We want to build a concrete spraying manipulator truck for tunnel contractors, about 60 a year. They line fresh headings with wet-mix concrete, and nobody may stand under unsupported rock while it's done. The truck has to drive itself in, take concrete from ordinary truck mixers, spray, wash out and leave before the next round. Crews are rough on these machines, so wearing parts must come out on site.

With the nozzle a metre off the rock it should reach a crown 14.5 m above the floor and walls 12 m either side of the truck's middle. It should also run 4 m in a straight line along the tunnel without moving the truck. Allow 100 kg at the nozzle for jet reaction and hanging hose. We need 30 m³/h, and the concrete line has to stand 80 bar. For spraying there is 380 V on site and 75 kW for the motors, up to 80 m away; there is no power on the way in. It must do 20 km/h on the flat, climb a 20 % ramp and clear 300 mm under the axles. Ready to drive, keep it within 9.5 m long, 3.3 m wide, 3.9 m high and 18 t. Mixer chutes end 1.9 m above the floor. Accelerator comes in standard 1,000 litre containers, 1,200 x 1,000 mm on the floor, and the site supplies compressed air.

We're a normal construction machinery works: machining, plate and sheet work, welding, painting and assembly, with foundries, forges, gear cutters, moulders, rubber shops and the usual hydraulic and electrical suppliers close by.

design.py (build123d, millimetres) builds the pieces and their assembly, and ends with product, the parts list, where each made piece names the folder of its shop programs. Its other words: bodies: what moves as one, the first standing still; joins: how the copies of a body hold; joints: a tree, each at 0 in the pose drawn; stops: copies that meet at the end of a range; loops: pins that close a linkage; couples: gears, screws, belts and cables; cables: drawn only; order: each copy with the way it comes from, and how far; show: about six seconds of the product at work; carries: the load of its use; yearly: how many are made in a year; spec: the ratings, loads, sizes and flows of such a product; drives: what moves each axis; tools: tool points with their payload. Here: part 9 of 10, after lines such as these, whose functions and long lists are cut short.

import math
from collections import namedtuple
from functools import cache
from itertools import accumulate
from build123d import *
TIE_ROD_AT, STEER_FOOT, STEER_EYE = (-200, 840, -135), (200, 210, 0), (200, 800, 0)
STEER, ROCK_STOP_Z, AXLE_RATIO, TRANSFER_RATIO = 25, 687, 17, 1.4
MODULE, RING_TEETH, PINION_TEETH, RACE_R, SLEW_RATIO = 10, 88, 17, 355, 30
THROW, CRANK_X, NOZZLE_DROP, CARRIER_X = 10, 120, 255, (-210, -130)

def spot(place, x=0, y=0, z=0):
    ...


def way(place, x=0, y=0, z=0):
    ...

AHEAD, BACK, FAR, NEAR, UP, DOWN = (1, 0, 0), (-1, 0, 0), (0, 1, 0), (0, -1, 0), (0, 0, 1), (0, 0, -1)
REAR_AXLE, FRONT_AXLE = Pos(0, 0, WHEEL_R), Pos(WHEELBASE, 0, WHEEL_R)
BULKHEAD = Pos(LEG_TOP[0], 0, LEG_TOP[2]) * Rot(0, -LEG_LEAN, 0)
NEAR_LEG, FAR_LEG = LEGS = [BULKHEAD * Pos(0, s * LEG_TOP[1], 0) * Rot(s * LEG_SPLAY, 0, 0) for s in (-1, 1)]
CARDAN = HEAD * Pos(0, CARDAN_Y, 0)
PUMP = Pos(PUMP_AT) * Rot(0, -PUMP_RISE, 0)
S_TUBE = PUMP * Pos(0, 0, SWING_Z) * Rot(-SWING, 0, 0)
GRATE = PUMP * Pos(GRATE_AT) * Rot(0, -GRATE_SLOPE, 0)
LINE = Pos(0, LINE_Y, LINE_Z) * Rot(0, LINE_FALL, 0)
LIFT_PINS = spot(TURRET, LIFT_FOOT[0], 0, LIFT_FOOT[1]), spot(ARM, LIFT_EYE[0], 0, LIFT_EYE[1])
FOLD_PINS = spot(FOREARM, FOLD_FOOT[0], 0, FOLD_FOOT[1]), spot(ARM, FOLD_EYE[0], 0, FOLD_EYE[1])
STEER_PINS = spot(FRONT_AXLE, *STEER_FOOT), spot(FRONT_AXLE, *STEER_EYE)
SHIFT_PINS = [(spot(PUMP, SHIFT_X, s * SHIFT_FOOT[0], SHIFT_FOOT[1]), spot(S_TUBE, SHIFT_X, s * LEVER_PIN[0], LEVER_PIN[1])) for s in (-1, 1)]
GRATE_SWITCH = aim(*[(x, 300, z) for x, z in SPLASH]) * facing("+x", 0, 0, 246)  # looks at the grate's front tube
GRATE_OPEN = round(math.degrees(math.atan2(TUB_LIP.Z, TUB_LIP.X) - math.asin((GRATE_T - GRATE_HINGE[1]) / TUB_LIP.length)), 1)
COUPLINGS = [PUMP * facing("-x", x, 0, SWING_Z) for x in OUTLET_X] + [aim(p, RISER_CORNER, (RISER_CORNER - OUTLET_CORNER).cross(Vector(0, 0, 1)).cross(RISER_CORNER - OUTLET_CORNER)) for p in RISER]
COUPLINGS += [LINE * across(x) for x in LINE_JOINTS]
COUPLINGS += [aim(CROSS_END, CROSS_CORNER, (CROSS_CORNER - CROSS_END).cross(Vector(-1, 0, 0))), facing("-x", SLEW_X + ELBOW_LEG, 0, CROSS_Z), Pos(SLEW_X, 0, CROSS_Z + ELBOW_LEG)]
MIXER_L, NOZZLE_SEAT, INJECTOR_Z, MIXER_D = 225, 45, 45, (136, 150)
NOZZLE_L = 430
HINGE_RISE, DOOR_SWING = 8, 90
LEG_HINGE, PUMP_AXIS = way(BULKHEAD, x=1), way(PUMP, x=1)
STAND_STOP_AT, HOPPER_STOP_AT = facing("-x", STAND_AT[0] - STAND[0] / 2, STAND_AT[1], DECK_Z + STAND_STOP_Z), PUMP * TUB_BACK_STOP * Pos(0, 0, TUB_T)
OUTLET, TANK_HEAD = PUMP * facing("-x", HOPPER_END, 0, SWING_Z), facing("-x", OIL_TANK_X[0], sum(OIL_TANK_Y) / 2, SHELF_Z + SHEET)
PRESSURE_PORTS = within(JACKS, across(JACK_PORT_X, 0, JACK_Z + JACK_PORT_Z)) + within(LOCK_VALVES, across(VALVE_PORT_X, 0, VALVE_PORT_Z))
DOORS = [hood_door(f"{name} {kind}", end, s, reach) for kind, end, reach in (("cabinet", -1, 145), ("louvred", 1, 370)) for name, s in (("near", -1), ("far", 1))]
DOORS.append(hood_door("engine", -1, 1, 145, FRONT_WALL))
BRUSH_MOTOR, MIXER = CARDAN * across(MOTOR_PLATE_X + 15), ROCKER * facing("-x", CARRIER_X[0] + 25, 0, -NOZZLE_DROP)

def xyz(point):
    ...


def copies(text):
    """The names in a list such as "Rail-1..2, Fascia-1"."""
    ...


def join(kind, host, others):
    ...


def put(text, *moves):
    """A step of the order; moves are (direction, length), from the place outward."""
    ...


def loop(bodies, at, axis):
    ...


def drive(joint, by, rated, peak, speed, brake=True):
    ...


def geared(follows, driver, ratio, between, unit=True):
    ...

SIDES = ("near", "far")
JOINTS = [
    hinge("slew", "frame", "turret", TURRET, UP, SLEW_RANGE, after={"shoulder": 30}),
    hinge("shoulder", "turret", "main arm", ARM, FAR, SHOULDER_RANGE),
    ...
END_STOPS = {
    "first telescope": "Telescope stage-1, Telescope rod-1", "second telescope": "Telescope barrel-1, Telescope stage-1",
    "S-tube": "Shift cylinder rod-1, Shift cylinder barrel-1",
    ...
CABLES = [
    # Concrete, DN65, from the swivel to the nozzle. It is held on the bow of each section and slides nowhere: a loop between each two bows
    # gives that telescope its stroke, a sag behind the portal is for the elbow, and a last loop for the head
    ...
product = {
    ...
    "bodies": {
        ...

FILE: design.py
        "near leg": copies("Leg cylinder rod-1, Near leg-1, Front foot-1, Leg pin-1, End washer-3, Bolt M12x25-3"),
        "far leg": copies("Leg cylinder rod-2, Far leg-1, Front foot-2, Leg pin-2, End washer-4, Bolt M12x25-4"),
        "S-tube": copies("S-tube-1, Inlet ring-1, Outlet journal-1, Swing arm-1, Rubber spring-1, Cutting ring-1, "
            "Swing shaft-1, Shift lever-1, Lever pin-1..2, Shaft washer-1..2, Shaft nut-1..3, Bolt M16x110-1..2, End washer-5..6, Bolt M12x25-7..8"),
        "near shift barrel": copies("Shift cylinder barrel-1"),
        "far shift barrel": copies("Shift cylinder barrel-2"),
        "near shift rod": copies("Shift cylinder rod-1"),
        "far shift rod": copies("Shift cylinder rod-2"),
        "agitator": copies("Paddle hub-1..2, Paddle-1..4, Agitator motor shaft-1, Agitator shaft-1, Dowel 12x80-1..4"),
        "grate": copies("Grate-1, Grate bar-1..2, Carrier tube-1..3, Vibrator-1, Bolt M12x25-11..14"),
        "near piston": copies("Delivery piston-1, Piston spacer-1, Drive cylinder rod-1"),
        "far piston": copies("Delivery piston-2, Piston spacer-2, Drive cylinder rod-2"),
        "drive line": copies("Transfer box shaft-1, Rear axle pinion-1, Front axle pinion-1, Propeller shaft-1..2, Bolt M12x35-31..46"),
        "travel motor": copies("Travel motor shaft-1"),
        "near rear wheel": copies("Rear hub-1, Rim-1, Tyre-1, Wheel nut-1..10"),
        "far rear wheel": copies("Rear hub-2, Rim-2, Tyre-2, Wheel nut-11..20"),
        "front axle": copies("Front axle housing-1"),
        "near half shaft": copies("Front half shaft-1"),
        "far half shaft": copies("Front half shaft-2"),
        "near knuckle": copies("Near knuckle-1"),
        "far knuckle": copies("Far knuckle-1"),
        "near front wheel": copies("Front hub-1, Rim-3, Tyre-3, Wheel nut-21..30"),
        "far front wheel": copies("Front hub-2, Rim-4, Tyre-4, Wheel nut-31..40"),
        "tie rod": copies("Tie rod-1"),
        "steering barrel": copies("Steering cylinder barrel-1"),
        "steering rod": copies("Steering cylinder rod-1"),
        "near cabinet door": copies("Cabinet door-1, Strut lug-6, Hinge flap-1..2, Door latch-1, Shoulder screw-1, Door stile-1..2, Door rail-1..2"),
        "near cabinet door strut barrel": copies("Gas spring tube-1"),
        "near cabinet door strut rod": copies("Gas spring rod-1"),
        "far cabinet door": copies("Cabinet door-2, Strut lug-7, Hinge flap-3..4, Door latch-2, Shoulder screw-2, Door stile-3..4, Door rail-3..4"),
        "far cabinet door strut barrel": copies("Gas spring tube-2"),
        "far cabinet door strut rod": copies("Gas spring rod-2"),
        "near louvred door": copies("Louvred door-1, Strut lug-8, Hinge flap-5..6, Door latch-3, Shoulder screw-3, Door stile-5..6, Door stile-11..12"),
        "near louvred door strut barrel": copies("Gas spring tube-3"),
        "near louvred door strut rod": copies("Gas spring rod-3"),
        "far louvred door": copies("Louvred door-2, Strut lug-9, Hinge flap-7..8, Door latch-4, Shoulder screw-4, Door stile-7..8, Door stile-13..14"),
        "far louvred door strut barrel": copies("Gas spring tube-4"),
        "far louvred door strut rod": copies("Gas spring rod-4"),
        "engine door": copies("Cabinet door-3, Strut lug-10, Hinge flap-9..10, Door latch-5, Shoulder screw-5, Door stile-9..10, Door rail-5..6"),
        "engine door strut barrel": copies("Gas spring tube-5"),
        "engine door strut rod": copies("Gas spring rod-5"),
        "steering wheel": copies("Steering wheel-1"),
        "reel": copies("Reel drum-1, Reel cable-1"),
        "slew pinion": copies("Slew pinion-1"),
        "slew motor": copies("Slew motor shaft-1"),
        "turret": copies("Slewing ring gear-1, Turret base-1, Slew dog-1, Turret front-1, Turret web-1, Lift lug-1..2, Turret side-1..2, Shoulder ring-1..2, "
            "Turret rib-1..2, Standoff-3..6, Skirt-1, Valve shelf-1, Shelf gusset-1..2, Bolt M20x55-5..22, Swivel body-1, Bolt M10x20-173..174, "
            "Boom valve bank-1, Bolt M10x20-175..190, Line filter-1, Valve cover-1, Valve cover side-1..2, Lift foot pin-1, Keeper-1..2, "
            "Bolt M12x25-15..18, Base cover-1, Shoulder pin-1, Safety switch-3..4"),
        "lift barrel": copies("Lift cylinder barrel-1"),
        "lift rod": copies("Lift cylinder rod-1"),
        "main arm": copies("Arm bottom-1, Arm diaphragm-1..3, Arm top-1, Arm web-1..2, Root cheek-1..2, Nose cheek-1..2, Shoulder boss-1, Sleeve hoop-1..2, "
            "Pivot bush-1..2, Grease nipple-4, Rod pin-1..2, Keeper-3, Keeper-5..6, Bolt M12x25-19..20, Bolt M12x25-25..28, Elbow pin-1, Arm sleeve-1, Sleeve belly-1, "
            "Sleeve flap-1..2, Lamp post-1, Lamp hood-1..2, Work lamp-1..2, Bolt M10x20-199..202"),
        "inner boom": copies("Inner box half-1..2, Tip plate-1, Pin boss-1..2, Wear pad-1..16, Telescope barrel-1, Leg pin-3, End washer-9, Bolt M12x25-21, "
            "Hose arm-1..2, Hose bow-1, Hose U-bolt-1..2, Nut M10-3..10, Hose clamp-1, "
            "Roll actuator case-1, Bolt M16x45-53..56"),
        "middle boom": copies("Telescope stage-1, Middle box half-1..2, Wear pad-17..32, Mouth pad-1..16, Pad screw-1..16, Stage pin-1..2, "
            "Hose arm-3..5, Carrier tube-4, Hose bow-2, Hose U-bolt-3..4, Nut M10-11..18, Hose clamp-2"),
        "forearm": copies("Telescope rod-1, Outer box half-1..2, Forearm cheek-1..2, Carrier ring-1..2, Hose portal half-1..2, Mouth plate-1, Lug plate-1, "
            "Fold lug-1..2, Hose clamp plate-1, Standoff-7..12, "
            "Hose arm-6, Hose bow-3, Hose U-bolt-5..6, Nut M10-19..26, Hose clamp-3, "
            "Mouth pad-17..32, Pad screw-17..32, Grease nipple-5, "
            "Root pin-1, End washer-10, Bolt M12x25-22..24, Bush carrier-1, "
            "Pivot bush-3..4, Holding valve-1, Bolt M10x20-191..198, Fold foot pin-1, Keeper-4, Guard-1, Hose saddle-1..2"),
        "fold barrel": copies("Fold cylinder barrel-1"),
        "fold rod": copies("Fold cylinder rod-1"),
        "wrist": copies("Head post-1, Bearer cap-9, Roll flange-1, Tilt bracket-1, Hose loop-1..2, Roll actuator shaft-1, Bolt M12x35-73..88, Tilt actuator case-1"),
        "head": copies("Tilt actuator shaft-1, Inner cheek-1, Motor plate-1, Crank bearing plate-1, Outer cheek-1, Crank bush-1, Bolt M12x35-89..94, "
            "Brush motor case-1, Bolt M12x35-95..98, Cardan pin-1, Grease nipple-6"),
        "eccentric": copies("Brush motor shaft-1, Eccentric-1, Dowel 20x45-1, Dowel 8x60-1, Tail ball-1"),
        "nozzle": copies("Carrier pipe-1, Carrier tail-1, Carrier hanger-1, Mixing body-1, Carrier bridge-1, Yaw sleeve-1, Inlet collar-1, Yaw bush-1..2, "
            "Tail ball seat-1, Accelerator inlet-1, Air inlet-1, Injector ring-1, Nozzle-1, Nozzle ring-1, Bolt M10x20-203..208, Grease nipple-7"),
        "cardan": copies("Cardan post-1, Cardan bush-1..2, End washer-11, Bolt M12x25-29, Grease nipple-8"),
    },
    "joins": [
        *join("weld", "Rail-1", "Cross member-1..6, Gearbox plate-1, Pump saddle-1, Outrigger beam-1, Bearer-1, Outrigger gusset-1, Rail cap-1, Axle hanger-1, "
              "Bearer-3..4, Axle stop-1, Bolting pad-5, Deck bracket-1, Deck bracket-3, Deck bracket-5, Deck bracket-7, Deck bracket-9, "
              "Deck bracket-11, Deck bracket-13, Bulkhead-1, Rear deck-1, Engine deck-1, Front deck-1"),
        *join("weld", "Rail-2", "Cross member-1..6, Gearbox plate-1, Pump saddle-1, Outrigger beam-2, Bearer-2, Outrigger gusset-2, Rail cap-2, Axle hanger-2, "
              "Bearer-3..4, Axle stop-2, Bolting pad-6, Deck bracket-2, Deck bracket-4, Deck bracket-6, Deck bracket-8, Deck bracket-10, "
              "Deck bracket-12, Deck bracket-14, Bulkhead-1, Rear deck-1, Engine deck-1, Front deck-1"),
        *join("weld", "Cross member-1", "Rear deck-1"),
        *join("weld", "Cross member-2", "Rear deck-1"),
        *join("weld", "Cross member-3", "Engine deck-1"),
        *join("weld", "Cross member-4", "Engine deck-1"),
        *join("weld", "Cross member-5", "Front deck-1"),
        *join("weld", "Cross member-6", "Gearbox plate-1, Front deck-1"),
        *join("weld", "Gearbox plate-1", "Front deck-1"),
        *join("weld", "Outrigger beam-1", "Outrigger box-1, Outrigger gusset-1, Rear deck-1"),
        *join("weld", "Outrigger beam-2", "Outrigger box-2, Outrigger gusset-2, Rear deck-1"),
        *join("weld", "Outrigger box-1", "Outrigger flange-1, Outrigger gusset-1, Edge beam-1, Rear deck-1"),
        *join("weld", "Outrigger box-2", "Outrigger flange-2, Outrigger gusset-2, Edge beam-2, Rear deck-1"),
        *join("weld", "Bearer-1", "Outrigger gusset-1, Bearer cap-1, Bearer cap-3, Bolting pad-1"),
        *join("weld", "Bearer-2", "Outrigger gusset-2, Bearer cap-2, Bearer cap-4, Bolting pad-2"),
        *join("weld", "Axle hanger-1", "Bolting pad-3"),
        *join("weld", "Axle hanger-2", "Bolting pad-4"),
        *join("weld", "Bearer-3", "Bearer cap-5..6, Bolting pad-7"),
        *join("weld", "Bearer-4", "Bearer cap-7..8, Bolting pad-8"),
        *join("weld", "Deck bracket-1", "Edge beam-1, Mudguard-1, Rear deck-1"),
        *join("weld", "Deck bracket-2", "Edge beam-2, Mudguard-2, Rear deck-1"),
        *join("weld", "Deck bracket-3", "Edge beam-1, Rear deck-1"),
        *join("weld", "Deck bracket-4", "Edge beam-2, Rear deck-1"),
        *join("weld", "Deck bracket-5", "Edge beam-1, Shelf post-1..2, Rear deck-1"),
        *join("weld", "Deck bracket-6", "Edge beam-2, Shelf post-3..4, Rear deck-1"),
        *join("weld", "Deck bracket-7", "Edge beam-1, Shelf post-5..6, Engine deck-1"),
        *join("weld", "Deck bracket-8", "Edge beam-2, Shelf post-7..8, Engine deck-1"),
        *join("weld", "Deck bracket-9", "Edge beam-1, Engine deck-1"),
        *join("weld", "Deck bracket-10", "Edge beam-2, Engine deck-1"),
        *join("weld", "Deck bracket-11", "Edge beam-1, Front deck-1"),
        *join("weld", "Deck bracket-12", "Edge beam-2, Front deck-1"),
        *join("weld", "Deck bracket-13", "Edge beam-1, Front deck-1"),
        *join("weld", "Deck bracket-14", "Edge beam-2, Front deck-1"),
        *join("weld", "Edge beam-1", "Edge beam cap-1, Edge beam cap-3, Mudguard-1, Mudguard-3, Fascia-1, Fender-1, Rear deck-1, Engine deck-1, Front deck-1"),
        *join("weld", "Edge beam-2", "Edge beam cap-2, Edge beam cap-4, Mudguard-2, Mudguard-4, Fascia-2, Fender-2, Rear deck-1, Engine deck-1, Front deck-1"),
        *join("weld", "Bulkhead-1", "Nose rib-1..2, Leg box-1..2, Leg beam-1..2"),
        *join("weld", "Leg beam-1", "Nose rib-1, Leg box-1"),
        *join("weld", "Leg beam-2", "Nose rib-2, Leg box-2"),
        *join("weld", "Cross member-7", "Rail-1..2, Rear deck-1"),
        *join("weld", "Nose rib-1", "Front plate-1, Front deck-1"),
        *join("weld", "Nose rib-2", "Front plate-1, Front deck-1"),
        *join("weld", "Front plate-1", "Front deck-1"),
        *join("weld", "Pedestal bearer-1", "Nose rib-1..2, Front deck-1"),
        *join("weld", "Shelf post-1", "Shelf-1"),
        *join("weld", "Shelf post-2", "Shelf-1"),
        *join("weld", "Shelf post-3", "Shelf-2"),
        *join("weld", "Shelf post-4", "Shelf-2"),
        *join("weld", "Shelf post-5", "Shelf-1"),
        *join("weld", "Shelf post-6", "Shelf-1"),
        *join("weld", "Shelf post-7", "Shelf-2"),
        *join("weld", "Shelf post-8", "Shelf-2"),
        *join("weld", "Shelf-1", "Shelf rail-1, Motor skid-1..2, Step-1"),
        *join("weld", "Shelf-2", "Shelf rail-2"),
        *join("weld", "Shelf rail-1", "Shelf rail cap-1, Shelf rail cap-3"),
        *join("weld", "Shelf rail-2", "Shelf rail cap-2, Shelf rail cap-4"),
        *join("weld", "Fascia-1", "Fender-1, Rear deck-1, Engine deck-1, Pipe bracket-1..5"),
        *join("weld", "Fascia-2", "Fender-2, Rear deck-1, Engine deck-1"),
        *join("weld", "Fender-1", "Front deck-1, Pipe bracket-6..8"),
        *join("weld", "Fender-2", "Step-2..3, Front deck-1"),
        *join("weld", "Rear deck-1", "Engine deck-1"),
        *join("weld", "Engine deck-1", "Front deck-1, Motor skid-3..8"),
        *join("weld", "Front deck-1", "Pedestal drum-1, Gearbox seat-1"),
        *join("weld", "Leg box-1", "Leg box cap-1"),
        *join("weld", "Leg box-2", "Leg box cap-2"),
        *join("weld", "Pedestal drum-1", "Pedestal top-1"),
        *join("weld", "Pedestal top-1", "Standoff-13"),
        *join("weld", "Near leg-1", "Front foot-1"),
        *join("weld", "Far leg-1", "Front foot-2"),
        *join("weld", "Hopper front wall-1", "Belly-1, Trough side-1..2, Splash plate-1, Tub side-1..2, Hopper lug-1..2, Shift beam-1"),
        *join("weld", "Shift beam-1", "Shift stud-1..2, Standoff-1..2"),
        *join("weld", "Grate-1", "Grate bar-1..2, Carrier tube-1..3"),
        *join("weld", "Grate bar-1", "Carrier tube-1..3"),
        *join("weld", "Grate bar-2", "Carrier tube-1..3"),
        *join("weld", "Belly-1", "Trough side-1..2, Hopper rear wall-1, Drain ring-1"),
        *join("weld", "Trough side-1", "Hopper rear wall-1, Tub floor-1, Hopper lug-1"),
        *join("weld", "Trough side-2", "Hopper rear wall-1, Tub floor-2, Hopper lug-2"),
        *join("weld", "Hopper rear wall-1", "Tub floor-1..2, Tub back-1, Tub side-1..2, Outlet stay-1"),
        *join("weld", "Tub floor-1", "Tub side-1"),
        *join("weld", "Tub floor-2", "Tub side-2"),
        *join("weld", "Tub back-1", "Tub side-1..2"),
        *join("weld", "Splash plate-1", "Tub side-1..2"),
        *join("weld", "Tub side-1", "Agitator pad-1, Grate boss-1, Grate boss-3, Tail arm-1"),
        *join("weld", "Tub side-2", "Seal housing-1, Grate boss-2, Grate boss-4, Tail arm-2"),
        *join("weld", "Tail arm-1", "Tail arm cap-1"),
        *join("weld", "Tail arm-2", "Tail arm cap-2"),
        *join("weld", "S-tube-1", "Inlet ring-1, Outlet journal-1"),
        *join("weld", "Inlet ring-1", "Swing arm-1"),
        *join("weld", "Paddle hub-1", "Paddle-1..2"),
        *join("weld", "Paddle hub-2", "Paddle-3..4"),
        *join("weld", "Water box tray-1", "Water box rear wall-1, Water box front wall-1"),
        *join("weld", "Water box rear wall-1", "Water box stay-1..4"),
        *join("weld", "Water box front wall-1", "Water box stay-1..4"),
        *join("weld", "Oil tank floor-1", "Oil tank end-1, Oil tank head-1, Oil tank baffle-1, Oil tank shell-1"),
        *join("weld", "Oil tank end-1", "Oil tank baffle-1, Oil tank shell-1"),
        *join("weld", "Oil tank head-1", "Oil tank shell-1"),
        *join("weld", "Oil tank shell-1", "Dip tube-1..4"),
        *join("weld", "Short side pipe-1", "Pipe collar-1..2"),
        *join("weld", "Deck bend-1", "Pipe collar-3..4"),
        *join("weld", "Rear side pipe-1", "Pipe collar-5..6"),
        *join("weld", "Short side pipe-2", "Pipe collar-7..8"),
        *join("weld", "Long side pipe-1", "Pipe collar-9..10"),
        *join("weld", "Front bend-1", "Pipe collar-11, Reducer-1"),
        *join("weld", "Outlet pipe-1", "Pipe collar-12..13"),
        *join("weld", "Outlet bend-1", "Pipe collar-14..15"),
        *join("weld", "Cabinet floor-1", "Cabinet shell-1"),
        *join("weld", "Cabinet shell-1", "Mounting plate-1, Cover frame-1, Cabinet top-1"),
        *join("weld", "Cabinet floor-1", "Cover frame-1"),
        *join("weld", "Cabinet top-1", "Cover frame-1"),
        *join("weld", "Hood wall-1", "Hood post-1..2, Hood roof-1"),
        *join("weld", "Hood front wall-1", "Hood post-5..10, Hood roof-1, Hinge leaf-9..10"),
        *join("weld", "Hood post-9", "Hood post-7..8"),
        *join("weld", "Hood post-10", "Hood post-7..8, Strut lug-5"),
        *join("weld", "Hood rail-1", "Hood post-1, Hood post-3, Hood post-5, Hood sill-1"),
        *join("weld", "Hood rail-2", "Hood post-2, Hood post-4, Hood post-6, Hood sill-2"),
        *join("weld", "Hood rail-3", "Hood post-1, Hood post-3, Hood post-5, Hood roof-1"),
        *join("weld", "Hood rail-4", "Hood post-2, Hood post-4, Hood post-6, Hood roof-1"),
        *join("weld", "Hood post-1", "Hood sill-1"),
        *join("weld", "Hood post-2", "Hood sill-2"),
        *join("weld", "Hood post-3", "Hood sill-1, Strut lug-1, Strut lug-3"),
        *join("weld", "Hood post-4", "Hood sill-2, Strut lug-2, Strut lug-4"),
        *join("weld", "Hood post-5", "Hood sill-1"),
        *join("weld", "Hood post-6", "Hood sill-2"),
        *join("weld", "Hood roof-1", "Hinge leaf-1..8"),
        *join("weld", "Cabinet door-1", "Strut lug-6, Hinge flap-1..2, Door stile-1..2, Door rail-1..2"),
        *join("weld", "Door stile-1", "Door rail-1..2, Strut lug-6"),
        *join("weld", "Door stile-2", "Door rail-1..2"),
        *join("weld", "Cabinet door-2", "Strut lug-7, Hinge flap-3..4, Door stile-3..4, Door rail-3..4"),
        *join("weld", "Door stile-3", "Door rail-3..4"),
        *join("weld", "Door stile-4", "Door rail-3..4, Strut lug-7"),
        *join("weld", "Louvred door-1", "Strut lug-8, Hinge flap-5..6, Door stile-5..6, Door stile-11..12"),
        *join("weld", "Door stile-5", "Door stile-11..12"),
        *join("weld", "Door stile-6", "Door stile-11..12, Strut lug-8"),
        *join("weld", "Louvred door-2", "Strut lug-9, Hinge flap-7..8, Door stile-7..8, Door stile-13..14"),
        *join("weld", "Door stile-7", "Door stile-13..14, Strut lug-9"),
        *join("weld", "Door stile-8", "Door stile-13..14"),
        *join("weld", "Cabinet door-3", "Strut lug-10, Hinge flap-9..10, Door stile-9..10, Door rail-5..6"),
        *join("weld", "Door stile-9", "Door rail-5..6"),
        *join("weld", "Door stile-10", "Door rail-5..6, Strut lug-10"),
        *join("weld", "Water tank floor-1", "Water spigot-1, Water tank end-1..2, Water tank shell-1"),
        *join("weld", "Water tank end-1", "Water tank shell-1"),
        *join("weld", "Water tank end-2", "Water tank shell-1"),
        *join("weld", "Cab floor-1", "Footboard-1..2, Seat box-1, Console front-1, Console side-1..2, Rear cab post-1..2"),
        *join("weld", "Console front-1", "Console side-1..2, Column plate-3"),
        *join("weld", "Column plate-3", "Column plate-4"),
        *join("weld", "Console side-1", "Footboard-1, Dash bar-1"),
        *join("weld", "Footboard-1", "Column plate-1"),
        *join("weld", "Dash bar-1", "Front cab post-1"),
        *join("weld", "Console side-2", "Footboard-2, Dash bar-2"),
        *join("weld", "Footboard-2", "Column plate-2"),
        *join("weld", "Dash bar-2", "Front cab post-2"),
        *join("weld", "Front cab post-1", "Canopy-1"),
        *join("weld", "Front cab post-2", "Canopy-1"),
        *join("weld", "Rear cab post-1", "Canopy-1"),
        *join("weld", "Rear cab post-2", "Canopy-1"),
        *join("weld", "Valve stand face-1", "Valve stand half-1..2"),
        *join("weld", "Valve stand half-1", "Valve stand half-2"),
        *join("weld", "Rest foot-1", "Rest post-1..2"),
        *join("weld", "Rest post-1", "Rest saddle-1, Rest ear-1"),
        *join("weld", "Rest post-2", "Rest saddle-1, Rest ear-2"),
        *join("weld", "Rest saddle-1", "Rest ear-1..2"),
        *join("weld", "Turret base-1", "Slew dog-1, Turret front-1, Turret web-1, Lift lug-1..2, Turret side-1..2, Standoff-3..6, Skirt-1"),
        *join("weld", "Turret front-1", "Turret side-1..2, Valve shelf-1, Shelf gusset-1..2"),
        *join("weld", "Turret web-1", "Turret side-1..2"),
        *join("weld", "Turret side-1", "Shoulder ring-1, Turret rib-1"),
        *join("weld", "Turret side-2", "Shoulder ring-2, Turret rib-2"),
        *join("weld", "Valve shelf-1", "Shelf gusset-1..2"),
        *join("weld", "Valve cover-1", "Valve cover side-1..2"),
        *join("weld", "Arm bottom-1", "Arm diaphragm-1..3, Arm web-1..2"),
        *join("weld", "Arm diaphragm-1", "Arm top-1, Arm web-1..2"),
        *join("weld", "Arm diaphragm-2", "Arm top-1, Arm web-1..2"),
        *join("weld", "Arm diaphragm-3", "Arm top-1, Arm web-1..2"),
        *join("weld", "Arm top-1", "Arm web-1..2"),
        *join("weld", "Arm web-1", "Root cheek-1, Nose cheek-1, Shoulder boss-1, Sleeve hoop-1"),
        *join("weld", "Arm web-2", "Root cheek-2, Nose cheek-2, Shoulder boss-1, Sleeve hoop-1"),
        *join("weld", "Root cheek-1", "Shoulder boss-1, Sleeve hoop-2"),
        *join("weld", "Root cheek-2", "Shoulder boss-1, Sleeve hoop-2"),
        *join("weld", "Inner box half-1", "Inner box half-2, Tip plate-1, Pin boss-1..2"),
        *join("weld", "Inner box half-2", "Tip plate-1, Pin boss-1..2, Hose arm-1..2"),
        *join("weld", "Hose arm-1", "Hose bow-1"),
        *join("weld", "Hose arm-2", "Hose clamp-1"),
        *join("weld", "Middle box half-1", "Middle box half-2"),
        *join("weld", "Middle box half-2", "Hose arm-3, Hose arm-5"),
        *join("weld", "Carrier tube-4", "Hose arm-3..4"),
        *join("weld", "Hose arm-4", "Hose bow-2"),
        *join("weld", "Hose arm-5", "Hose clamp-2"),
        *join("weld", "Outer box half-1", "Outer box half-2, Forearm cheek-1..2, Standoff-7..12, Hose clamp-3"),
        *join("weld", "Outer box half-2", "Forearm cheek-1..2, Mouth plate-1, Lug plate-1, Hose clamp plate-1, Hose arm-6"),
        *join("weld", "Hose arm-6", "Hose bow-3"),
        *join("weld", "Forearm cheek-1", "Carrier ring-1, Hose portal half-2"),
        *join("weld", "Forearm cheek-2", "Carrier ring-2, Hose portal half-1"),
        *join("weld", "Hose portal half-1", "Hose portal half-2"),
        *join("weld", "Lug plate-1", "Fold lug-1..2"),
        *join("weld", "Guard-1", "Hose saddle-1..2"),
        *join("weld", "Lamp post-1", "Lamp hood-1..2"),
        *join("weld", "Head post-1", "Bearer cap-9, Roll flange-1, Tilt bracket-1, Hose loop-1..2"),
        *join("weld", "Inner cheek-1", "Motor plate-1, Crank bearing plate-1"),
        *join("weld", "Motor plate-1", "Outer cheek-1"),
        *join("weld", "Crank bearing plate-1", "Outer cheek-1"),
        *join("weld", "Carrier pipe-1", "Carrier tail-1, Carrier hanger-1, Mixing body-1, Inlet collar-1"),
        *join("weld", "Carrier tail-1", "Carrier bridge-1"),
        *join("weld", "Carrier hanger-1", "Carrier bridge-1"),
        *join("weld", "Carrier bridge-1", "Yaw sleeve-1"),
        *join("press", "Rear deck-1", "Grommet-1..3, Grommet-5"),
        *join("press", "Engine deck-1", "Wide edge trim-1..2, Long edge trim-1, Grommet-6"),
        *join("press", "Front deck-1", "Grommet-4, Lamp grommet-1..2"),
        *join("press", "Inlet ring-1", "Rubber spring-1"),
        *join("press", "Swing arm-1", "Swing shaft-1"),
        *join("clamp", "Swing shaft-1", "Shift lever-1"),
        *join("press", "Shift lever-1", "Lever pin-1..2"),
        *join("press", "Swing bearing housing-1", "Swing bush-1, Swing seal-1"),
        *join("press", "Outlet housing-1", "Outlet seal-1"),
        *join("press", "Outlet bush-1", "Outlet seal-2"),
        *join("press", "Seal housing-1", "Agitator seal-1..2"),
        *join("clamp", "Outlet housing-1", "Coupling half-11..12"),
        *join("press", "Paddle hub-1", "Dowel 12x80-1..2"),
        *join("press", "Paddle hub-2", "Dowel 12x80-3..4"),
        *join("snap", "Oil tank shell-1", "Filler cap-1"),
        *join("clamp", "Pipe collar-1", "Coupling half-15..16"),
        *join("clamp", "Pipe collar-2", "Coupling half-1..2"),
        *join("clamp", "Pipe collar-3", "Coupling half-1..2"),
        *join("clamp", "Pipe collar-4", "Coupling half-3..4"),
        *join("clamp", "Pipe collar-5", "Coupling half-3..4"),
        *join("clamp", "Pipe collar-6", "Coupling half-5..6"),
        *join("clamp", "Pipe collar-7", "Coupling half-5..6"),
        *join("clamp", "Pipe collar-8", "Coupling half-7..8"),
        *join("clamp", "Pipe collar-9", "Coupling half-7..8"),
        *join("clamp", "Pipe collar-10", "Coupling half-9..10"),
        *join("clamp", "Pipe collar-11", "Coupling half-9..10"),
        *join("clamp", "Reducer-1", "Small coupling half-3..4"),
        *join("clamp", "Pipe collar-12", "Coupling half-11..12"),
        *join("clamp", "Pipe collar-13", "Coupling half-13..14"),
        *join("clamp", "Pipe collar-14", "Coupling half-13..14"),
        *join("clamp", "Pipe collar-15", "Coupling half-15..16"),
        *join("clamp", "Pipe elbow-1", "Small coupling half-1..4"),
        *join("clamp", "Pipe elbow-2", "Small coupling half-1..2, Small coupling half-5..6"),
        *join("press", "Cabinet floor-1", "Floor entry seal-1"),
        *join("press", "Cabinet shell-1", "Round entry seal-1..2"),
        *join("press", "Hood wall-1", "Grommet-7"),
        *join("press", "Hood front wall-1", "Grommet-8"),
        *join("snap", "Cabinet door-1", "Door latch-1"),
        *join("snap", "Cabinet door-2", "Door latch-2"),
        *join("snap", "Louvred door-1", "Door latch-3"),
        *join("snap", "Louvred door-2", "Door latch-4"),
        *join("snap", "Cabinet door-3", "Door latch-5"),
        *join("snap", "Water tank shell-1", "Filler cap-2"),
        *join("glue", "Rest saddle-1", "Rest pad-1"),
        *join("clamp", "Swivel neck-1", "Small coupling half-5..6"),
        *join("press", "Shoulder boss-1", "Pivot bush-1..2"),
        *join("rests", "Sleeve hoop-1", "Arm sleeve-1"),
        *join("rests", "Sleeve hoop-2", "Arm sleeve-1"),
        *join("press", "Inner box half-1", "Wear pad-1..6, Wear pad-8, Wear pad-16"),
        *join("press", "Inner box half-2", "Wear pad-7, Wear pad-9..15"),
        *join("press", "Middle box half-1", "Wear pad-17..22, Wear pad-24, Wear pad-32, Stage pin-2"),
        *join("press", "Middle box half-2", "Wear pad-23, Wear pad-25..31, Stage pin-1"),
        *join("press", "Carrier ring-1", "Bush carrier-1"),
        *join("press", "Carrier ring-2", "Bush carrier-1"),
        *join("press", "Bush carrier-1", "Pivot bush-3..4"),
        *join("sew", "Arm sleeve-1", "Sleeve belly-1, Sleeve flap-1..2"),
        *join("press", "Crank bearing plate-1", "Crank bush-1"),
        *join("press", "Outer cheek-1", "Cardan pin-1"),
        *join("press", "Eccentric-1", "Dowel 20x45-1, Dowel 8x60-1"),
        *join("press", "Carrier tail-1", "Tail ball seat-1"),
        *join("press", "Yaw sleeve-1", "Yaw bush-1..2"),
        *join("press", "Cardan post-1", "Cardan bush-1..2"),
    ],
    "joints": JOINTS,
    "stops": [
        *[{"joint": joint["name"], "at": end, "between": copies(END_STOPS[joint["name"]])} for joint in JOINTS if joint["name"] in END_STOPS for end in joint["range"]],
        {"joint": "axle rock", "at": -6, "between": ["Front axle housing-1", "Axle stop-1"]},
        {"joint": "axle rock", "at": 6, "between": ["Front axle housing-1", "Axle stop-2"]},
        {"joint": "grate", "at": 0, "between": ["Grate bar-1", "Grate bush-3"]},
        {"joint": "grate", "at": GRATE_OPEN, "between": ["Grate-1", "Tub back-1"]},
        *[{"joint": door.name, "at": DOOR_SWING, "between": [f"Hinge flap-{2 * k}", f"Hinge leaf-{2 * k}"]} for k, door in enumerate(DOORS, 1)],
    ],

    "loops": [
        loop(["lift rod", "main arm"], LIFT_PINS[1], FAR),
        loop(["fold rod", "main arm"], FOLD_PINS[1], FAR),
        *[loop([f"{s} shift rod", "S-tube"], pins[1], PUMP_AXIS) for s, pins in zip(SIDES, SHIFT_PINS)],
        loop(["steering rod", "far knuckle"], STEER_PINS[1], UP),
        loop(["tie rod", "near knuckle"], spot(FRONT_AXLE, TIE_ROD_AT[0], -TIE_ROD_AT[1], TIE_ROD_AT[2]), UP),
        *[loop([f"{door.name} strut rod", "frame"], door.pins[1], door.axis) for door in DOORS],
        {**loop(["nozzle", "eccentric"], spot(CARDAN, CRANK_X, 0, THROW), AHEAD), "type": "ball"},
    ],
    "couples": [
        geared("slew pinion", "slew", -RING_TEETH / PINION_TEETH, "Slew pinion-1, Slewing ring gear-1", unit=False),
        geared("slew motor", "slew pinion", SLEW_RATIO, "Slew motor shaft-1, Slew pinion-1"),
        geared("travel motor", "drive line", -TRANSFER_RATIO, "Travel motor shaft-1, Transfer box shaft-1"),
        *[geared(f"{s} rear wheel", "drive line", 1 / AXLE_RATIO, f"Rear hub-{k}, Rear axle pinion-1") for k, s in enumerate(SIDES, 1)],
        *[geared(f"{s} half shaft", "drive line", 1 / AXLE_RATIO, f"Front half shaft-{k}, Front axle pinion-1") for k, s in enumerate(SIDES, 1)],
        *[geared(f"{s} front wheel", f"{s} half shaft", 1, f"Front hub-{k}, Front half shaft-{k}") for k, s in enumerate(SIDES, 1)],
    ],
    # Cylinders: bore area x pressure x lever, rated at the shortest lever or on the rod's side; motors: displacement x pressure x gearing
    "drives": [
        drive("slew", "Slew motor case-1, Slew motor shaft-1", 25000, 32000, 5),
        drive("shoulder", "Lift cylinder barrel-1, Lift cylinder rod-1", 133000, 230000, 3),
        drive("elbow", "Fold cylinder barrel-1, Fold cylinder rod-1", 94000, 140000, 4),
        drive("first telescope", "Telescope rod-1, Telescope stage-1", 40000, 90000, 150),
        drive("second telescope", "Telescope stage-1, Telescope barrel-1", 40000, 90000, 150),
        drive("head roll", "Roll actuator case-1, Roll actuator shaft-1", 2600, 2600, 45),
        drive("head tilt", "Tilt actuator case-1, Tilt actuator shaft-1", 1500, 1500, 45),
        drive("brush", "Brush motor case-1, Brush motor shaft-1", 160, 190, 540, False),
        drive("S-tube", "Shift cylinder barrel-1, Shift cylinder rod-1", 6000, 9000, 300, False),
        drive("agitator", "Agitator motor case-1, Agitator motor shaft-1", 600, 750, 150, False),
        drive("drive line", "Travel motor case-1, Travel motor shaft-1", 850, 950, 12000),
        drive("steering", "Steering cylinder barrel-1, Steering cylinder rod-1", 9000, 12000, 15, False),
        drive("reel", "Reel stand-1, Reel drum-1", 300, 400, 120),
        *[drive(f"{s} piston", f"Drive cylinder barrel-{k}, Drive cylinder rod-{k}", 204000, 204000, 480, False) for k, s in enumerate(SIDES, 1)],
        *[drive(f"{s} jack", f"Rear jack barrel-{k}, Rear jack ram-{k}", 100000, 320000, 50) for k, s in enumerate(SIDES, 1)],
        *[drive(f"{s} leg", f"Leg cylinder barrel-{k}, Leg cylinder rod-{k}", 100000, 105000, 50) for k, s in enumerate(SIDES, 1)],
    ],
    "tools": [{"on": "Nozzle-1", "at": xyz(spot(MIXER, z=MIXER_L + NOZZLE_L)), "payload_kg": 100}],
    "carries": [{"on": ["Outer box half-1", "Outer box half-2"], "newtons": 2500}],
    "cables": CABLES,
    "order": [
        # Frame
        put("Rail-1..2"),
        put("Cross member-1..6", (UP, 20)),
        put("Cross member-7", (UP, 120)),
        put("Gearbox plate-1", (UP, 20)),
        put("Pump saddle-1", (UP, 20)),
        put("Outrigger beam-1..2", (UP, 20)),
        put("Outrigger box-1..2", (UP, 20)),
        put("Outrigger flange-1..2", (DOWN, 20)),
        put("Bearer-1..2", (DOWN, 20)),
        put("Outrigger gusset-1..2", (BACK, 20)),
        put("Bearer cap-1..4", (DOWN, 20)),
        put("Rail cap-1..2", (BACK, 20)),
        put("Axle hanger-1..2", (DOWN, 20)),
        put("Bearer-3..4", (DOWN, 20)),
        put("Bearer cap-5..8", (DOWN, 20)),
        put("Axle stop-1..2", (DOWN, 20)),
        put("Bolting pad-1..2", (UP, 20)),
        put("Bolting pad-3..6", (DOWN, 20)),
        put("Bolting pad-7..8", (DOWN, 20)),
        put("Deck bracket-1..14", (UP, 20)),
        put("Edge beam-1..2", (UP, 20)),
        put("Edge beam cap-1..4", (UP, 20)),
        put("Bulkhead-1", (AHEAD, 80)),
        put("Nose rib-1..2", (AHEAD, 155)),
        put("Leg beam-1..2", (way(BULKHEAD, x=1), 170)),
        put("Pedestal bearer-1", (UP, 20)),
        put("Front plate-1", (AHEAD, 85)),
        put("Mudguard-1..4", (DOWN, 20)),
        put("Shelf post-1..8", (DOWN, 20)),
        put("Shelf-1", (DOWN, 20)),
        put("Shelf-2", (DOWN, 20)),
        put("Shelf rail-1..2", (DOWN, 20)),
        put("Shelf rail cap-1..4", (DOWN, 20)),
        put("Motor skid-1..2", (UP, 20)),
        put("Fascia-1..2", (UP, 20)),
        put("Fender-1", (NEAR, 20)),
        put("Fender-2", (FAR, 20)),
        put("Step-1", (DOWN, 20)),
        put("Step-2..3", (FAR, 20)),
        put("Rear deck-1", (UP, 20)),
        put("Engine deck-1", (UP, 20)),
        put("Front deck-1", (UP, 20)),
        put("Leg box-1", (way(NEAR_LEG, z=1), 1090)),
        put("Leg box-2", (way(FAR_LEG, z=1), 1090)),
        put("Leg box cap-1..2", (UP, 70)),
        put("Pedestal drum-1", (UP, 20)),
        put("Pedestal top-1", (UP, 20)),
        put("Standoff-13", (UP, 30)),
        put("Gearbox seat-1", (UP, 20)),
        put("Motor skid-3..8", (UP, 20)),
        put("Pipe bracket-1..8", (NEAR, 20)),
        put("Grommet-1..3, Grommet-5..6", (UP, 25)),
        put("Grommet-4", (DOWN, 20), (NEAR, 120), (DOWN, 20)),
        put("Lamp grommet-1..2", (UP, 205)),
        put("Wide edge trim-1..2", (UP, 25)),
        put("Long edge trim-1", (UP, 25)),
        # Outriggers
        put("Rear jack barrel-1, Rear jack ram-1", (DOWN, 860)),
        put("Rear jack barrel-2, Rear jack ram-2", (DOWN, 860)),
        put("Bolt M16x45-1..8", (DOWN, 55)),
        put("Rear foot-1..2", (DOWN, 20)),
        put("Bolt M20x45-1..2", (DOWN, 70)),
        put("Leg cylinder barrel-1, Leg cylinder rod-1", (way(NEAR_LEG, z=-1), 1235)),
        put("Leg cylinder barrel-2, Leg cylinder rod-2", (way(FAR_LEG, z=-1), 1235)),
        put("Lock valve-1..2", (way(BULKHEAD, x=1), 95)),
        put("Pressure switch-1", (AHEAD, 55), (DOWN, 200), (NEAR, 200)),
        put("Pressure switch-2", (AHEAD, 55), (DOWN, 200), (FAR, 200)),
        put("Pressure switch-3", (way(PRESSURE_PORTS[2], z=1), 30)),
        put("Pressure switch-4", (way(PRESSURE_PORTS[3], z=1), 30)),
        put("Leg box pin-1..2", (way(BULKHEAD, x=1), 390)),
        put("End washer-1", (way(BULKHEAD, x=-1), 13), (NEAR, 365)),
        put("End washer-2", (way(BULKHEAD, x=-1), 13), (FAR, 365)),
        put("Bolt M12x25-1..2", (way(BULKHEAD, x=-1), 35), (UP, 20)),
        {"group": "near leg", "steps": [
            put("Near leg-1"),
            put("Front foot-1", (DOWN, 20)),
        ]},
        put("@near leg", (way(NEAR_LEG, z=-1), 1210)),
        {"group": "far leg", "steps": [
            put("Far leg-1"),
            put("Front foot-2", (DOWN, 20)),
        ]},
        put("@far leg", (way(FAR_LEG, z=-1), 1210)),
        put("Leg pin-1..2", (way(BULKHEAD, x=1), 180)),
        put("End washer-3..4", (way(BULKHEAD, x=-1), 215)),
        put("Bolt M12x25-3..4", (way(BULKHEAD, x=-1), 225)),
        # Concrete pump
        {"group": "pump", "steps": [
            put("Hopper front wall-1"),
            put("Belly-1", (DOWN, 210)),
            put("Trough side-1", (NEAR, 265)),
            put("Trough side-2", (FAR, 265)),
            put("Hopper rear wall-1", (BACK, 20)),
            put("Tub floor-1", (NEAR, 265)),
            put("Tub floor-2", (FAR, 265)),
            put("Tub back-1", (BACK, 25)),
            put("Splash plate-1", (UP, 20)),
            put("Tub side-1", (NEAR, 85)),
            put("Tub side-2", (FAR, 85)),
            put("Agitator pad-1", (NEAR, 20)),
            put("Seal housing-1", (FAR, 20)),
            put("Drain ring-1", (DOWN, 25)),
            put("Hopper lug-1", (NEAR, 260)),
            put("Hopper lug-2", (FAR, 260)),
            put("Grate boss-1..4", (UP, 20)),
            put("Tail arm-1", (NEAR, 20)),
            put("Tail arm-2", (FAR, 20)),
            put("Tail arm cap-1..2", (way(PUMP, x=-1), 20)),
            put("Outlet stay-1", (BACK, 30)),
            put("Shift beam-1", (way(PUMP, x=1), 90)),
            put("Shift stud-1..2", (way(PUMP, x=1), 145)),
            put("Standoff-1..2", (way(PUMP, z=1), 20)),
            put("Tail lamp-1..2", (way(PUMP, x=-1), 25)),
            put("Emergency stop-1", (way(HOPPER_STOP_AT, z=1), 20)),
            put("Bolt M10x20-7", (way(HOPPER_STOP_AT, z=-1), 30), (UP, 300)),
            put("Drain door-1", (way(PUMP, z=-1), 25)),
            put("Bolt M12x25-5..6", (way(PUMP, z=-1), 65)),
            put("Wear plate-1", (way(PUMP, x=-1), 29), (way(PUMP, z=1), 250)),
            put("Bolt M16x45-9..14", (way(PUMP, x=1), 75)),
            {"group": "S-tube", "steps": [
                put("S-tube-1"),
                put("Inlet ring-1", (way(PUMP, x=1), 25)),
                put("Outlet journal-1", (way(PUMP, x=-1), 25)),
                put("Swing arm-1", (way(S_TUBE, z=1), 325)),
                put("Rubber spring-1", (way(PUMP, x=1), 40)),
                put("Cutting ring-1", (way(PUMP, x=1), 75)),
            ]},
            put("@S-tube", (way(PUMP, z=1), 730)),
            {"group": "swing bearing", "steps": [
                put("Swing bearing housing-1"),
                put("Swing seal-1", (way(PUMP, x=1), 130)),
                put("Swing bush-1", (way(PUMP, x=1), 120)),
                put("Grease nipple-1", (way(PUMP, z=1), 20)),
            ]},
            put("@swing bearing", (way(PUMP, x=1), 60)),
            put("Bolt M12x35-1..4", (way(PUMP, x=1), 135)),
            {"group": "outlet", "steps": [
                put("Outlet housing-1"),
                put("Outlet seal-1", (way(PUMP, x=1), 85)),
                {"group": "outlet bush", "steps": [
                    put("Outlet bush-1"),
                    put("Outlet seal-2", (way(PUMP, x=1), 20)),
                ]},
                put("@outlet bush", (way(PUMP, x=1), 70)),
                put("Bolt M12x35-5..10", (way(PUMP, x=1), 40)),
                put("Blanking plug-1", (way(OUTLET, y=1), 20)),
                put("Grease nipple-2", (way(PUMP, x=-1), 20)),
            ]},
            put("@outlet", (way(PUMP, x=-1), 170)),
            put("Bolt M12x35-11..22", (way(PUMP, x=-1), 230)),
            put("Swing shaft-1", (way(PUMP, x=1), 410)),
            {"group": "shift lever", "steps": [
                put("Shift lever-1"),
                put("Lever pin-1..2", (way(PUMP, x=-1), 140)),
            ]},
            put("@shift lever", (way(PUMP, x=1), 200)),
            put("Shaft washer-1", (way(PUMP, x=-1), 65), (UP, 20)),
            put("Shaft washer-2", (way(PUMP, x=1), 110)),
            put("Shaft nut-1", (way(PUMP, x=-1), 45), (UP, 20)),
            put("Shaft nut-2", (way(PUMP, x=1), 90)),
            put("Shaft nut-3", (way(PUMP, x=1), 60)),
            put("Bolt M16x110-1..2", (way(S_TUBE, y=1), 120)),
            put("Shift cylinder barrel-1, Shift cylinder rod-1", (way(PUMP, x=1), 75)),
            put("Shift cylinder barrel-2, Shift cylinder rod-2", (way(PUMP, x=1), 75)),
            put("End washer-5..6", (way(PUMP, x=1), 25)),
            put("Bolt M12x25-7..8", (way(PUMP, x=1), 40)),
            put("End washer-7..8", (way(PUMP, x=1), 30)),
            put("Bolt M12x25-9..10", (way(PUMP, x=1), 50)),
            {"group": "near paddles", "steps": [
                put("Paddle hub-1"),
                put("Paddle-1", (way(PUMP, z=1), 20)),
                put("Paddle-2", (way(PUMP, z=-1), 20)),
            ]},
            put("@near paddles", (way(PUMP, z=1), 205), (FAR, 65), (UP, 240)),
            {"group": "far paddles", "steps": [
                put("Paddle hub-2"),
                put("Paddle-3", (way(PUMP, z=1), 20)),
                put("Paddle-4", (way(PUMP, z=-1), 20)),
            ]},
            put("@far paddles", (way(PUMP, z=1), 205), (NEAR, 65), (UP, 240)),
            put("Agitator seal-1", (NEAR, 25)),
            put("Agitator seal-2", (FAR, 40)),
            put("Grease nipple-3", (way(PUMP, z=1), 20)),
            put("Agitator motor case-1, Agitator motor shaft-1", (FAR, 180)),
            put("Agitator shaft-1", (NEAR, 915)),
            put("Dowel 12x80-1..4", (way(PUMP, x=-1), 85), (UP, 260)),
            put("Agitator bearing-1", (NEAR, 65)),
            put("Bolt M12x35-23..26", (NEAR, 80)),
            put("Bolt M12x35-27..30", (FAR, 245)),
            put("Grate bush-3", (FAR, 20)),
            put("Grate bush-4", (NEAR, 20)),
            put("Bolt M20x55-3", (NEAR, 70)),
            put("Bolt M20x55-4", (FAR, 70)),
            {"group": "grate", "steps": [
                put("Grate-1"),
                put("Carrier tube-1..3", (way(GRATE, z=-1), 20)),
                put("Grate bar-1", (NEAR, 20)),
                put("Grate bar-2", (FAR, 20)),
                put("Grate bush-1", (NEAR, 40)),
                put("Grate bush-2", (FAR, 40)),
            ]},
            put("@grate", (way(GRATE, z=1), 165)),
            put("Bolt M20x55-1", (NEAR, 70)),
            put("Bolt M20x55-2", (FAR, 70)),
            put("Safety switch-1", (way(PUMP * GRATE_SWITCH, z=1), 45)),
            put("Vibrator-1", (way(GRATE, z=1), 85)),
            put("Bolt M12x25-11..14", (way(GRATE, z=1), 225)),
            put("Tie bar M24x1540-1..4", (way(PUMP, x=1), 50)),
            {"group": "near delivery cylinder", "steps": [
                put("Delivery cylinder-1"),
                put("O-ring 186x3-1", (way(PUMP, x=-1), 25)),
                put("O-ring 186x3-2", (way(PUMP, x=1), 25)),
            ]},
            put("@near delivery cylinder", (way(PUMP, x=1), 165)),
            {"group": "far delivery cylinder", "steps": [
                put("Delivery cylinder-2"),
                put("O-ring 186x3-3", (way(PUMP, x=-1), 25)),
                put("O-ring 186x3-4", (way(PUMP, x=1), 25)),
            ]},
            put("@far delivery cylinder", (way(PUMP, x=1), 165)),
            put("Delivery piston-1..2", (way(PUMP, x=1), 1180)),
            put("Piston spacer-1..2", (way(PUMP, x=1), 1180)),
            {"group": "water box", "steps": [
                put("Water box tray-1"),
                put("Water box rear wall-1", (way(PUMP, x=-1), 25)),
                put("Water box stay-1..4", (way(PUMP, x=1), 300)),
                put("Water box front wall-1", (way(PUMP, x=1), 25)),
                put("Drain plug-1", (way(PUMP, x=-1), 20)),
            ]},
            put("@water box", (way(PUMP, x=1), 380)),
            put("Nut M24-1..4", (way(PUMP, x=1), 40)),
            put("Drive cylinder barrel-1, Drive cylinder rod-1", (way(PUMP, x=1), 1425)),
            put("Drive cylinder barrel-2, Drive cylinder rod-2", (way(PUMP, x=1), 425)),
            put("Bolt M16x45-15..22", (way(PUMP, x=1), 1230)),
            put("Water box lid-1", (way(PUMP, z=1), 30)),
            put("Bolt M10x20-8..11", (way(PUMP, z=1), 45)),
            put("Stroke switch-1..2", (way(PUMP, z=1), 120)),
        ]},
        put("@pump", (BACK, 295)),
        put("Bolt M20x45-3..6", (UP, 60), (NEAR, 135)),
        put("Bolt M20x45-7..10", (UP, 60), (FAR, 135)),
        put("Shift guard-1", (NEAR, 40)),
        put("Shift guard-2", (FAR, 40)),
        put("Bolt M10x20-1, Bolt M10x20-3", (NEAR, 30)),
        put("Bolt M10x20-2, Bolt M10x20-4", (FAR, 30)),
        put("Bolt M10x20-5..6", (way(PUMP, z=1), 30)),
        # Drive line, axles and wheels
        put("Transfer box case-1, Transfer box shaft-1, Travel motor case-1, Travel motor shaft-1", (DOWN, 20)),
        put("Bolt M20x45-11..18", (DOWN, 590)),
        put("Rear axle housing-1, Rear axle pinion-1, Rear hub-1..2", (DOWN, 105)),
        put("Bolt M20x45-19..26", (DOWN, 345)),
        put("Front axle housing-1, Trunnion block-1..2, Front axle pinion-1, Front half shaft-1..2, Near knuckle-1, Far knuckle-1, Front hub-1..2, "
            "Tie rod-1, Steering cylinder barrel-1, Steering cylinder rod-1", (DOWN, 50)),
        put("Bolt M20x45-27..34", (DOWN, 395)),
        put("Propeller shaft-1", (DOWN, 20)),
        put("Propeller shaft-2", (DOWN, 20)),
        put("Bolt M12x35-31, Bolt M12x35-34, Bolt M12x35-38", (AHEAD, 45), (FAR, 55)),
        put("Bolt M12x35-32..33, Bolt M12x35-37", (AHEAD, 45), (NEAR, 55)),
        put("Bolt M12x35-35", (AHEAD, 600), (FAR, 55)),
        put("Bolt M12x35-36", (AHEAD, 600), (NEAR, 1255)),
        put("Bolt M12x35-39, Bolt M12x35-42, Bolt M12x35-46", (BACK, 45), (FAR, 1275)),
        put("Bolt M12x35-40..41, Bolt M12x35-45", (BACK, 45), (NEAR, 1275)),
        put("Bolt M12x35-43", (BACK, 900), (FAR, 55)),
        put("Bolt M12x35-44", (BACK, 900), (NEAR, 55)),
        put("Rim-1, Tyre-1", (NEAR, 320)),
        put("Rim-2, Tyre-2", (FAR, 320)),
        put("Rim-3, Tyre-3", (NEAR, 340)),
        put("Rim-4, Tyre-4", (FAR, 340)),
        put("Wheel nut-1..10, Wheel nut-21..30", (NEAR, 175)),
        put("Wheel nut-11..20, Wheel nut-31..40", (FAR, 175)),
        # Under the deck
        {"group": "boom pack", "steps": [
            put("Boom motor-1"),
            put("Boom pump-1", (BACK, 25)),
            put("Bolt M16x45-23..26", (BACK, 365)),
        ]},
        put("@boom pack", (NEAR, 20)),
        put("Bolt M16x45-27..28", (UP, 55), (NEAR, 60)),
        put("Bolt M16x45-29..30", (UP, 55), (FAR, 120), (DOWN, 370)),
        put("Air receiver-1", (NEAR, 20)),
        put("Bolt M10x20-12, Bolt M10x20-14", (UP, 30), (NEAR, 75)),
        put("Bolt M10x20-13, Bolt M10x20-15", (UP, 30), (FAR, 40)),
        put("Accumulator-1", (DOWN, 180), (BACK, 65), (NEAR, 30)),
        put("Bolt M10x20-16, Bolt M10x20-18", (DOWN, 150), (NEAR, 35)),
        put("Bolt M10x20-17", (DOWN, 30), (FAR, 250), (UP, 70)),
        put("Bolt M10x20-19", (DOWN, 175), (BACK, 600), (NEAR, 20)),
        put("Auxiliary valve block-1", (DOWN, 160), (NEAR, 760)),
        put("Bolt M10x20-20..23", (DOWN, 250)),
        put("Dosing pump-1", (NEAR, 20)),
        put("Dosing valve-1", (NEAR, 20)),
        put("Air regulator-1", (NEAR, 20)),
        put("Water pump-1", (NEAR, 20)),
        put("Water strainer-1", (NEAR, 20)),
        put("Battery box-1", (FAR, 20)),
        put("Bolt M10x20-24..25, Bolt M10x20-28..30, Bolt M10x20-32, Bolt M10x20-34, Bolt M10x20-36, Bolt M10x20-38, Bolt M10x20-40", (UP, 30), (NEAR, 245)),
        put("Bolt M10x20-26..27", (UP, 760)),
        put("Bolt M10x20-31, Bolt M10x20-43, Bolt M10x20-45", (UP, 30), (FAR, 1215)),
        put("Bolt M10x20-33, Bolt M10x20-39, Bolt M10x20-41", (UP, 600), (NEAR, 20)),
        put("Bolt M10x20-35, Bolt M10x20-42", (UP, 30), (BACK, 65), (NEAR, 1860)),
        put("Bolt M10x20-37", (UP, 150), (NEAR, 205)),
        put("Bolt M10x20-44", (UP, 30), (BACK, 3990)),
        {"group": "oil tank", "steps": [
            put("Oil tank floor-1"),
            put("Oil tank end-1, Oil tank head-1", (UP, 20)),
            put("Oil tank baffle-1", (UP, 20)),
            put("Oil tank shell-1", (UP, 550)),
            put("Dip tube-1..3", (UP, 490)),
            put("Dip tube-4", (NEAR, 170)),
            put("Filler cap-1", (UP, 100)),
            put("Cleaning cover gasket-1", (BACK, 20)),
            put("Cleaning cover-1", (BACK, 20)),
            put("Bolt M10x20-46..53", (BACK, 30)),
            put("Drain plug-2, Sight glass-1", (BACK, 20)),
        ]},
        put("@oil tank", (FAR, 400)),
        put("Bolt M10x20-54..55", (UP, 27), (NEAR, 20)),
        put("Bolt M10x20-56..57", (UP, 27), (FAR, 20)),
        put("Junction box-1", (DOWN, 40), (FAR, 250), (DOWN, 20)),
        put("Bolt M10x20-58..61", (DOWN, 420)),
        put("Remote locker-1", (NEAR, 185)),
        put("Bolt M10x20-62..63", (BACK, 30), (NEAR, 75)),
        # Concrete line
        {"group": "side line", "steps": [
            {"group": "riser pipe", "steps": [
                put("Short side pipe-1"),
                put("Pipe collar-1", (way(COUPLINGS[2], z=-1), 155)),
                put("Pipe collar-2", (way(COUPLINGS[2], z=1), 155)),
            ]},
            put("@riser pipe"),
            {"group": "deck bend", "steps": [
                put("Deck bend-1"),
                put("Pipe collar-3", (way(COUPLINGS[2], z=-1), 155)),
                put("Pipe collar-4", (way(LINE, x=1), 50)),
            ]},
            put("@deck bend", (UP, 155)),
            {"group": "rear side pipe", "steps": [
                put("Rear side pipe-1"),
                put("Pipe collar-5", (way(LINE, x=-1), 50)),
                put("Pipe collar-6", (way(LINE, x=1), 50)),
            ]},
            put("@rear side pipe", (AHEAD, 20)),
            {"group": "short side pipe", "steps": [
                put("Short side pipe-2"),
                put("Pipe collar-7", (way(LINE, x=-1), 50)),
                put("Pipe collar-8", (way(LINE, x=1), 50)),
            ]},
            put("@short side pipe", (AHEAD, 20)),
            {"group": "long side pipe", "steps": [
                put("Long side pipe-1"),
                put("Pipe collar-9", (way(LINE, x=-1), 50)),
                put("Pipe collar-10", (way(LINE, x=1), 50)),
            ]},
            put("@long side pipe", (AHEAD, 20)),
            {"group": "front bend", "steps": [
                put("Front bend-1"),
                put("Pipe collar-11", (way(LINE, x=-1), 50)),
                put("Reducer-1", (way(COUPLINGS[8], z=1), 20)),
            ]},
            put("@front bend", (AHEAD, 20)),
            put("Coupling half-1", (way(COUPLINGS[2], x=1), 140)),
            put("Coupling half-2", (way(COUPLINGS[2], x=-1), 140)),
            put("Coupling half-3, Coupling half-5, Coupling half-7, Coupling half-9", (FAR, 1245)),
            put("Coupling half-4, Coupling half-6, Coupling half-8, Coupling half-10", (NEAR, 85)),
            put("Bolt M12x35-47", (way(COUPLINGS[2], x=1), 125)),
            put("Bolt M12x35-48", (way(COUPLINGS[2], x=-1), 125)),
            put("Bolt M12x35-49, Bolt M12x35-51, Bolt M12x35-53, Bolt M12x35-55", (FAR, 120)),
            put("Bolt M12x35-50, Bolt M12x35-52, Bolt M12x35-54, Bolt M12x35-56", (NEAR, 120)),
        ]},
        put("@side line", (way(COUPLINGS[8], z=-1), 975), (way(COUPLINGS[2], x=-1), 455)),
        put("U-bolt-1..8", (way(LINE, z=1), 210)),
        put("Nut M12-1..16", (way(LINE, z=-1), 145)),
        {"group": "outlet pipe", "steps": [
            put("Outlet pipe-1"),
            put("Pipe collar-12", (way(PUMP, x=1), 60)),
            put("Pipe collar-13", (way(PUMP, x=-1), 60)),
        ]},
        put("@outlet pipe", (way(PUMP, x=-1), 20)),
        {"group": "outlet bend", "steps": [
            put("Outlet bend-1"),
            put("Pipe collar-14", (way(PUMP, x=1), 280)),
            put("Pipe collar-15", (way(COUPLINGS[2], z=1), 155)),
        ]},
        put("@outlet bend", (BACK, 610)),
        {"group": "elbows", "steps": [
            put("Pipe elbow-1"),
            put("Pipe elbow-2", (BACK, 20)),
            put("Small coupling half-1", (NEAR, 195)),
            put("Small coupling half-2", (FAR, 85)),
            put("Bolt M12x35-57", (NEAR, 120)),
            put("Bolt M12x35-58", (FAR, 120)),
        ]},
        put("@elbows", (AHEAD, 100), (DOWN, 52), (AHEAD, 455)),
        put("Coupling half-11, Coupling half-13", (NEAR, 90), (UP, 420)),
        put("Coupling half-12", (FAR, 90), (UP, 290)),
        put("Coupling half-14", (FAR, 85)),
        put("Coupling half-15", (way(COUPLINGS[2], x=1), 90), (UP, 400)),
        put("Coupling half-16", (way(COUPLINGS[2], x=-1), 140)),
        put("Small coupling half-3", (BACK, 250), (DOWN, 760)),
        put("Small coupling half-4", (AHEAD, 130)),
        put("Bolt M12x35-59, Bolt M12x35-61", (NEAR, 50), (UP, 205)),
        put("Bolt M12x35-60, Bolt M12x35-62", (FAR, 180)),
        put("Bolt M12x35-63", (way(COUPLINGS[2], x=1), 50), (UP, 190)),
        put("Bolt M12x35-64", (way(COUPLINGS[2], x=-1), 125)),
        put("Bolt M12x35-65", (BACK, 250), (way(COUPLINGS[8], y=1), 235)),
        put("Bolt M12x35-66", (AHEAD, 155)),
        # Under the hood
        {"group": "engine", "steps": [
            put("Diesel engine-1"),
            put("Travel pump-1", (FAR, 355)),
            put("Bolt M16x45-31..32", (FAR, 55), (UP, 795)),
            put("Bolt M16x45-33..34", (FAR, 55), (DOWN, 245)),
        ]},
        put("@engine", (UP, 20)),
        put("Bolt M16x45-35..36, Bolt M16x45-38", (UP, 105), (NEAR, 1540)),
        put("Bolt M16x45-37", (UP, 1180)),
        {"group": "main pack", "steps": [
            put("Main motor-1"),
            put("Main pump-1", (FAR, 25)),
            put("Bolt M16x45-39..40", (FAR, 55), (UP, 100)),
            put("Bolt M16x45-41..42", (FAR, 55), (DOWN, 55)),
        ]},
        put("@main pack", (UP, 20)),
        put("Bolt M16x45-43..46", (UP, 55), (FAR, 620)),
        put("Radiator-1", (UP, 20)),
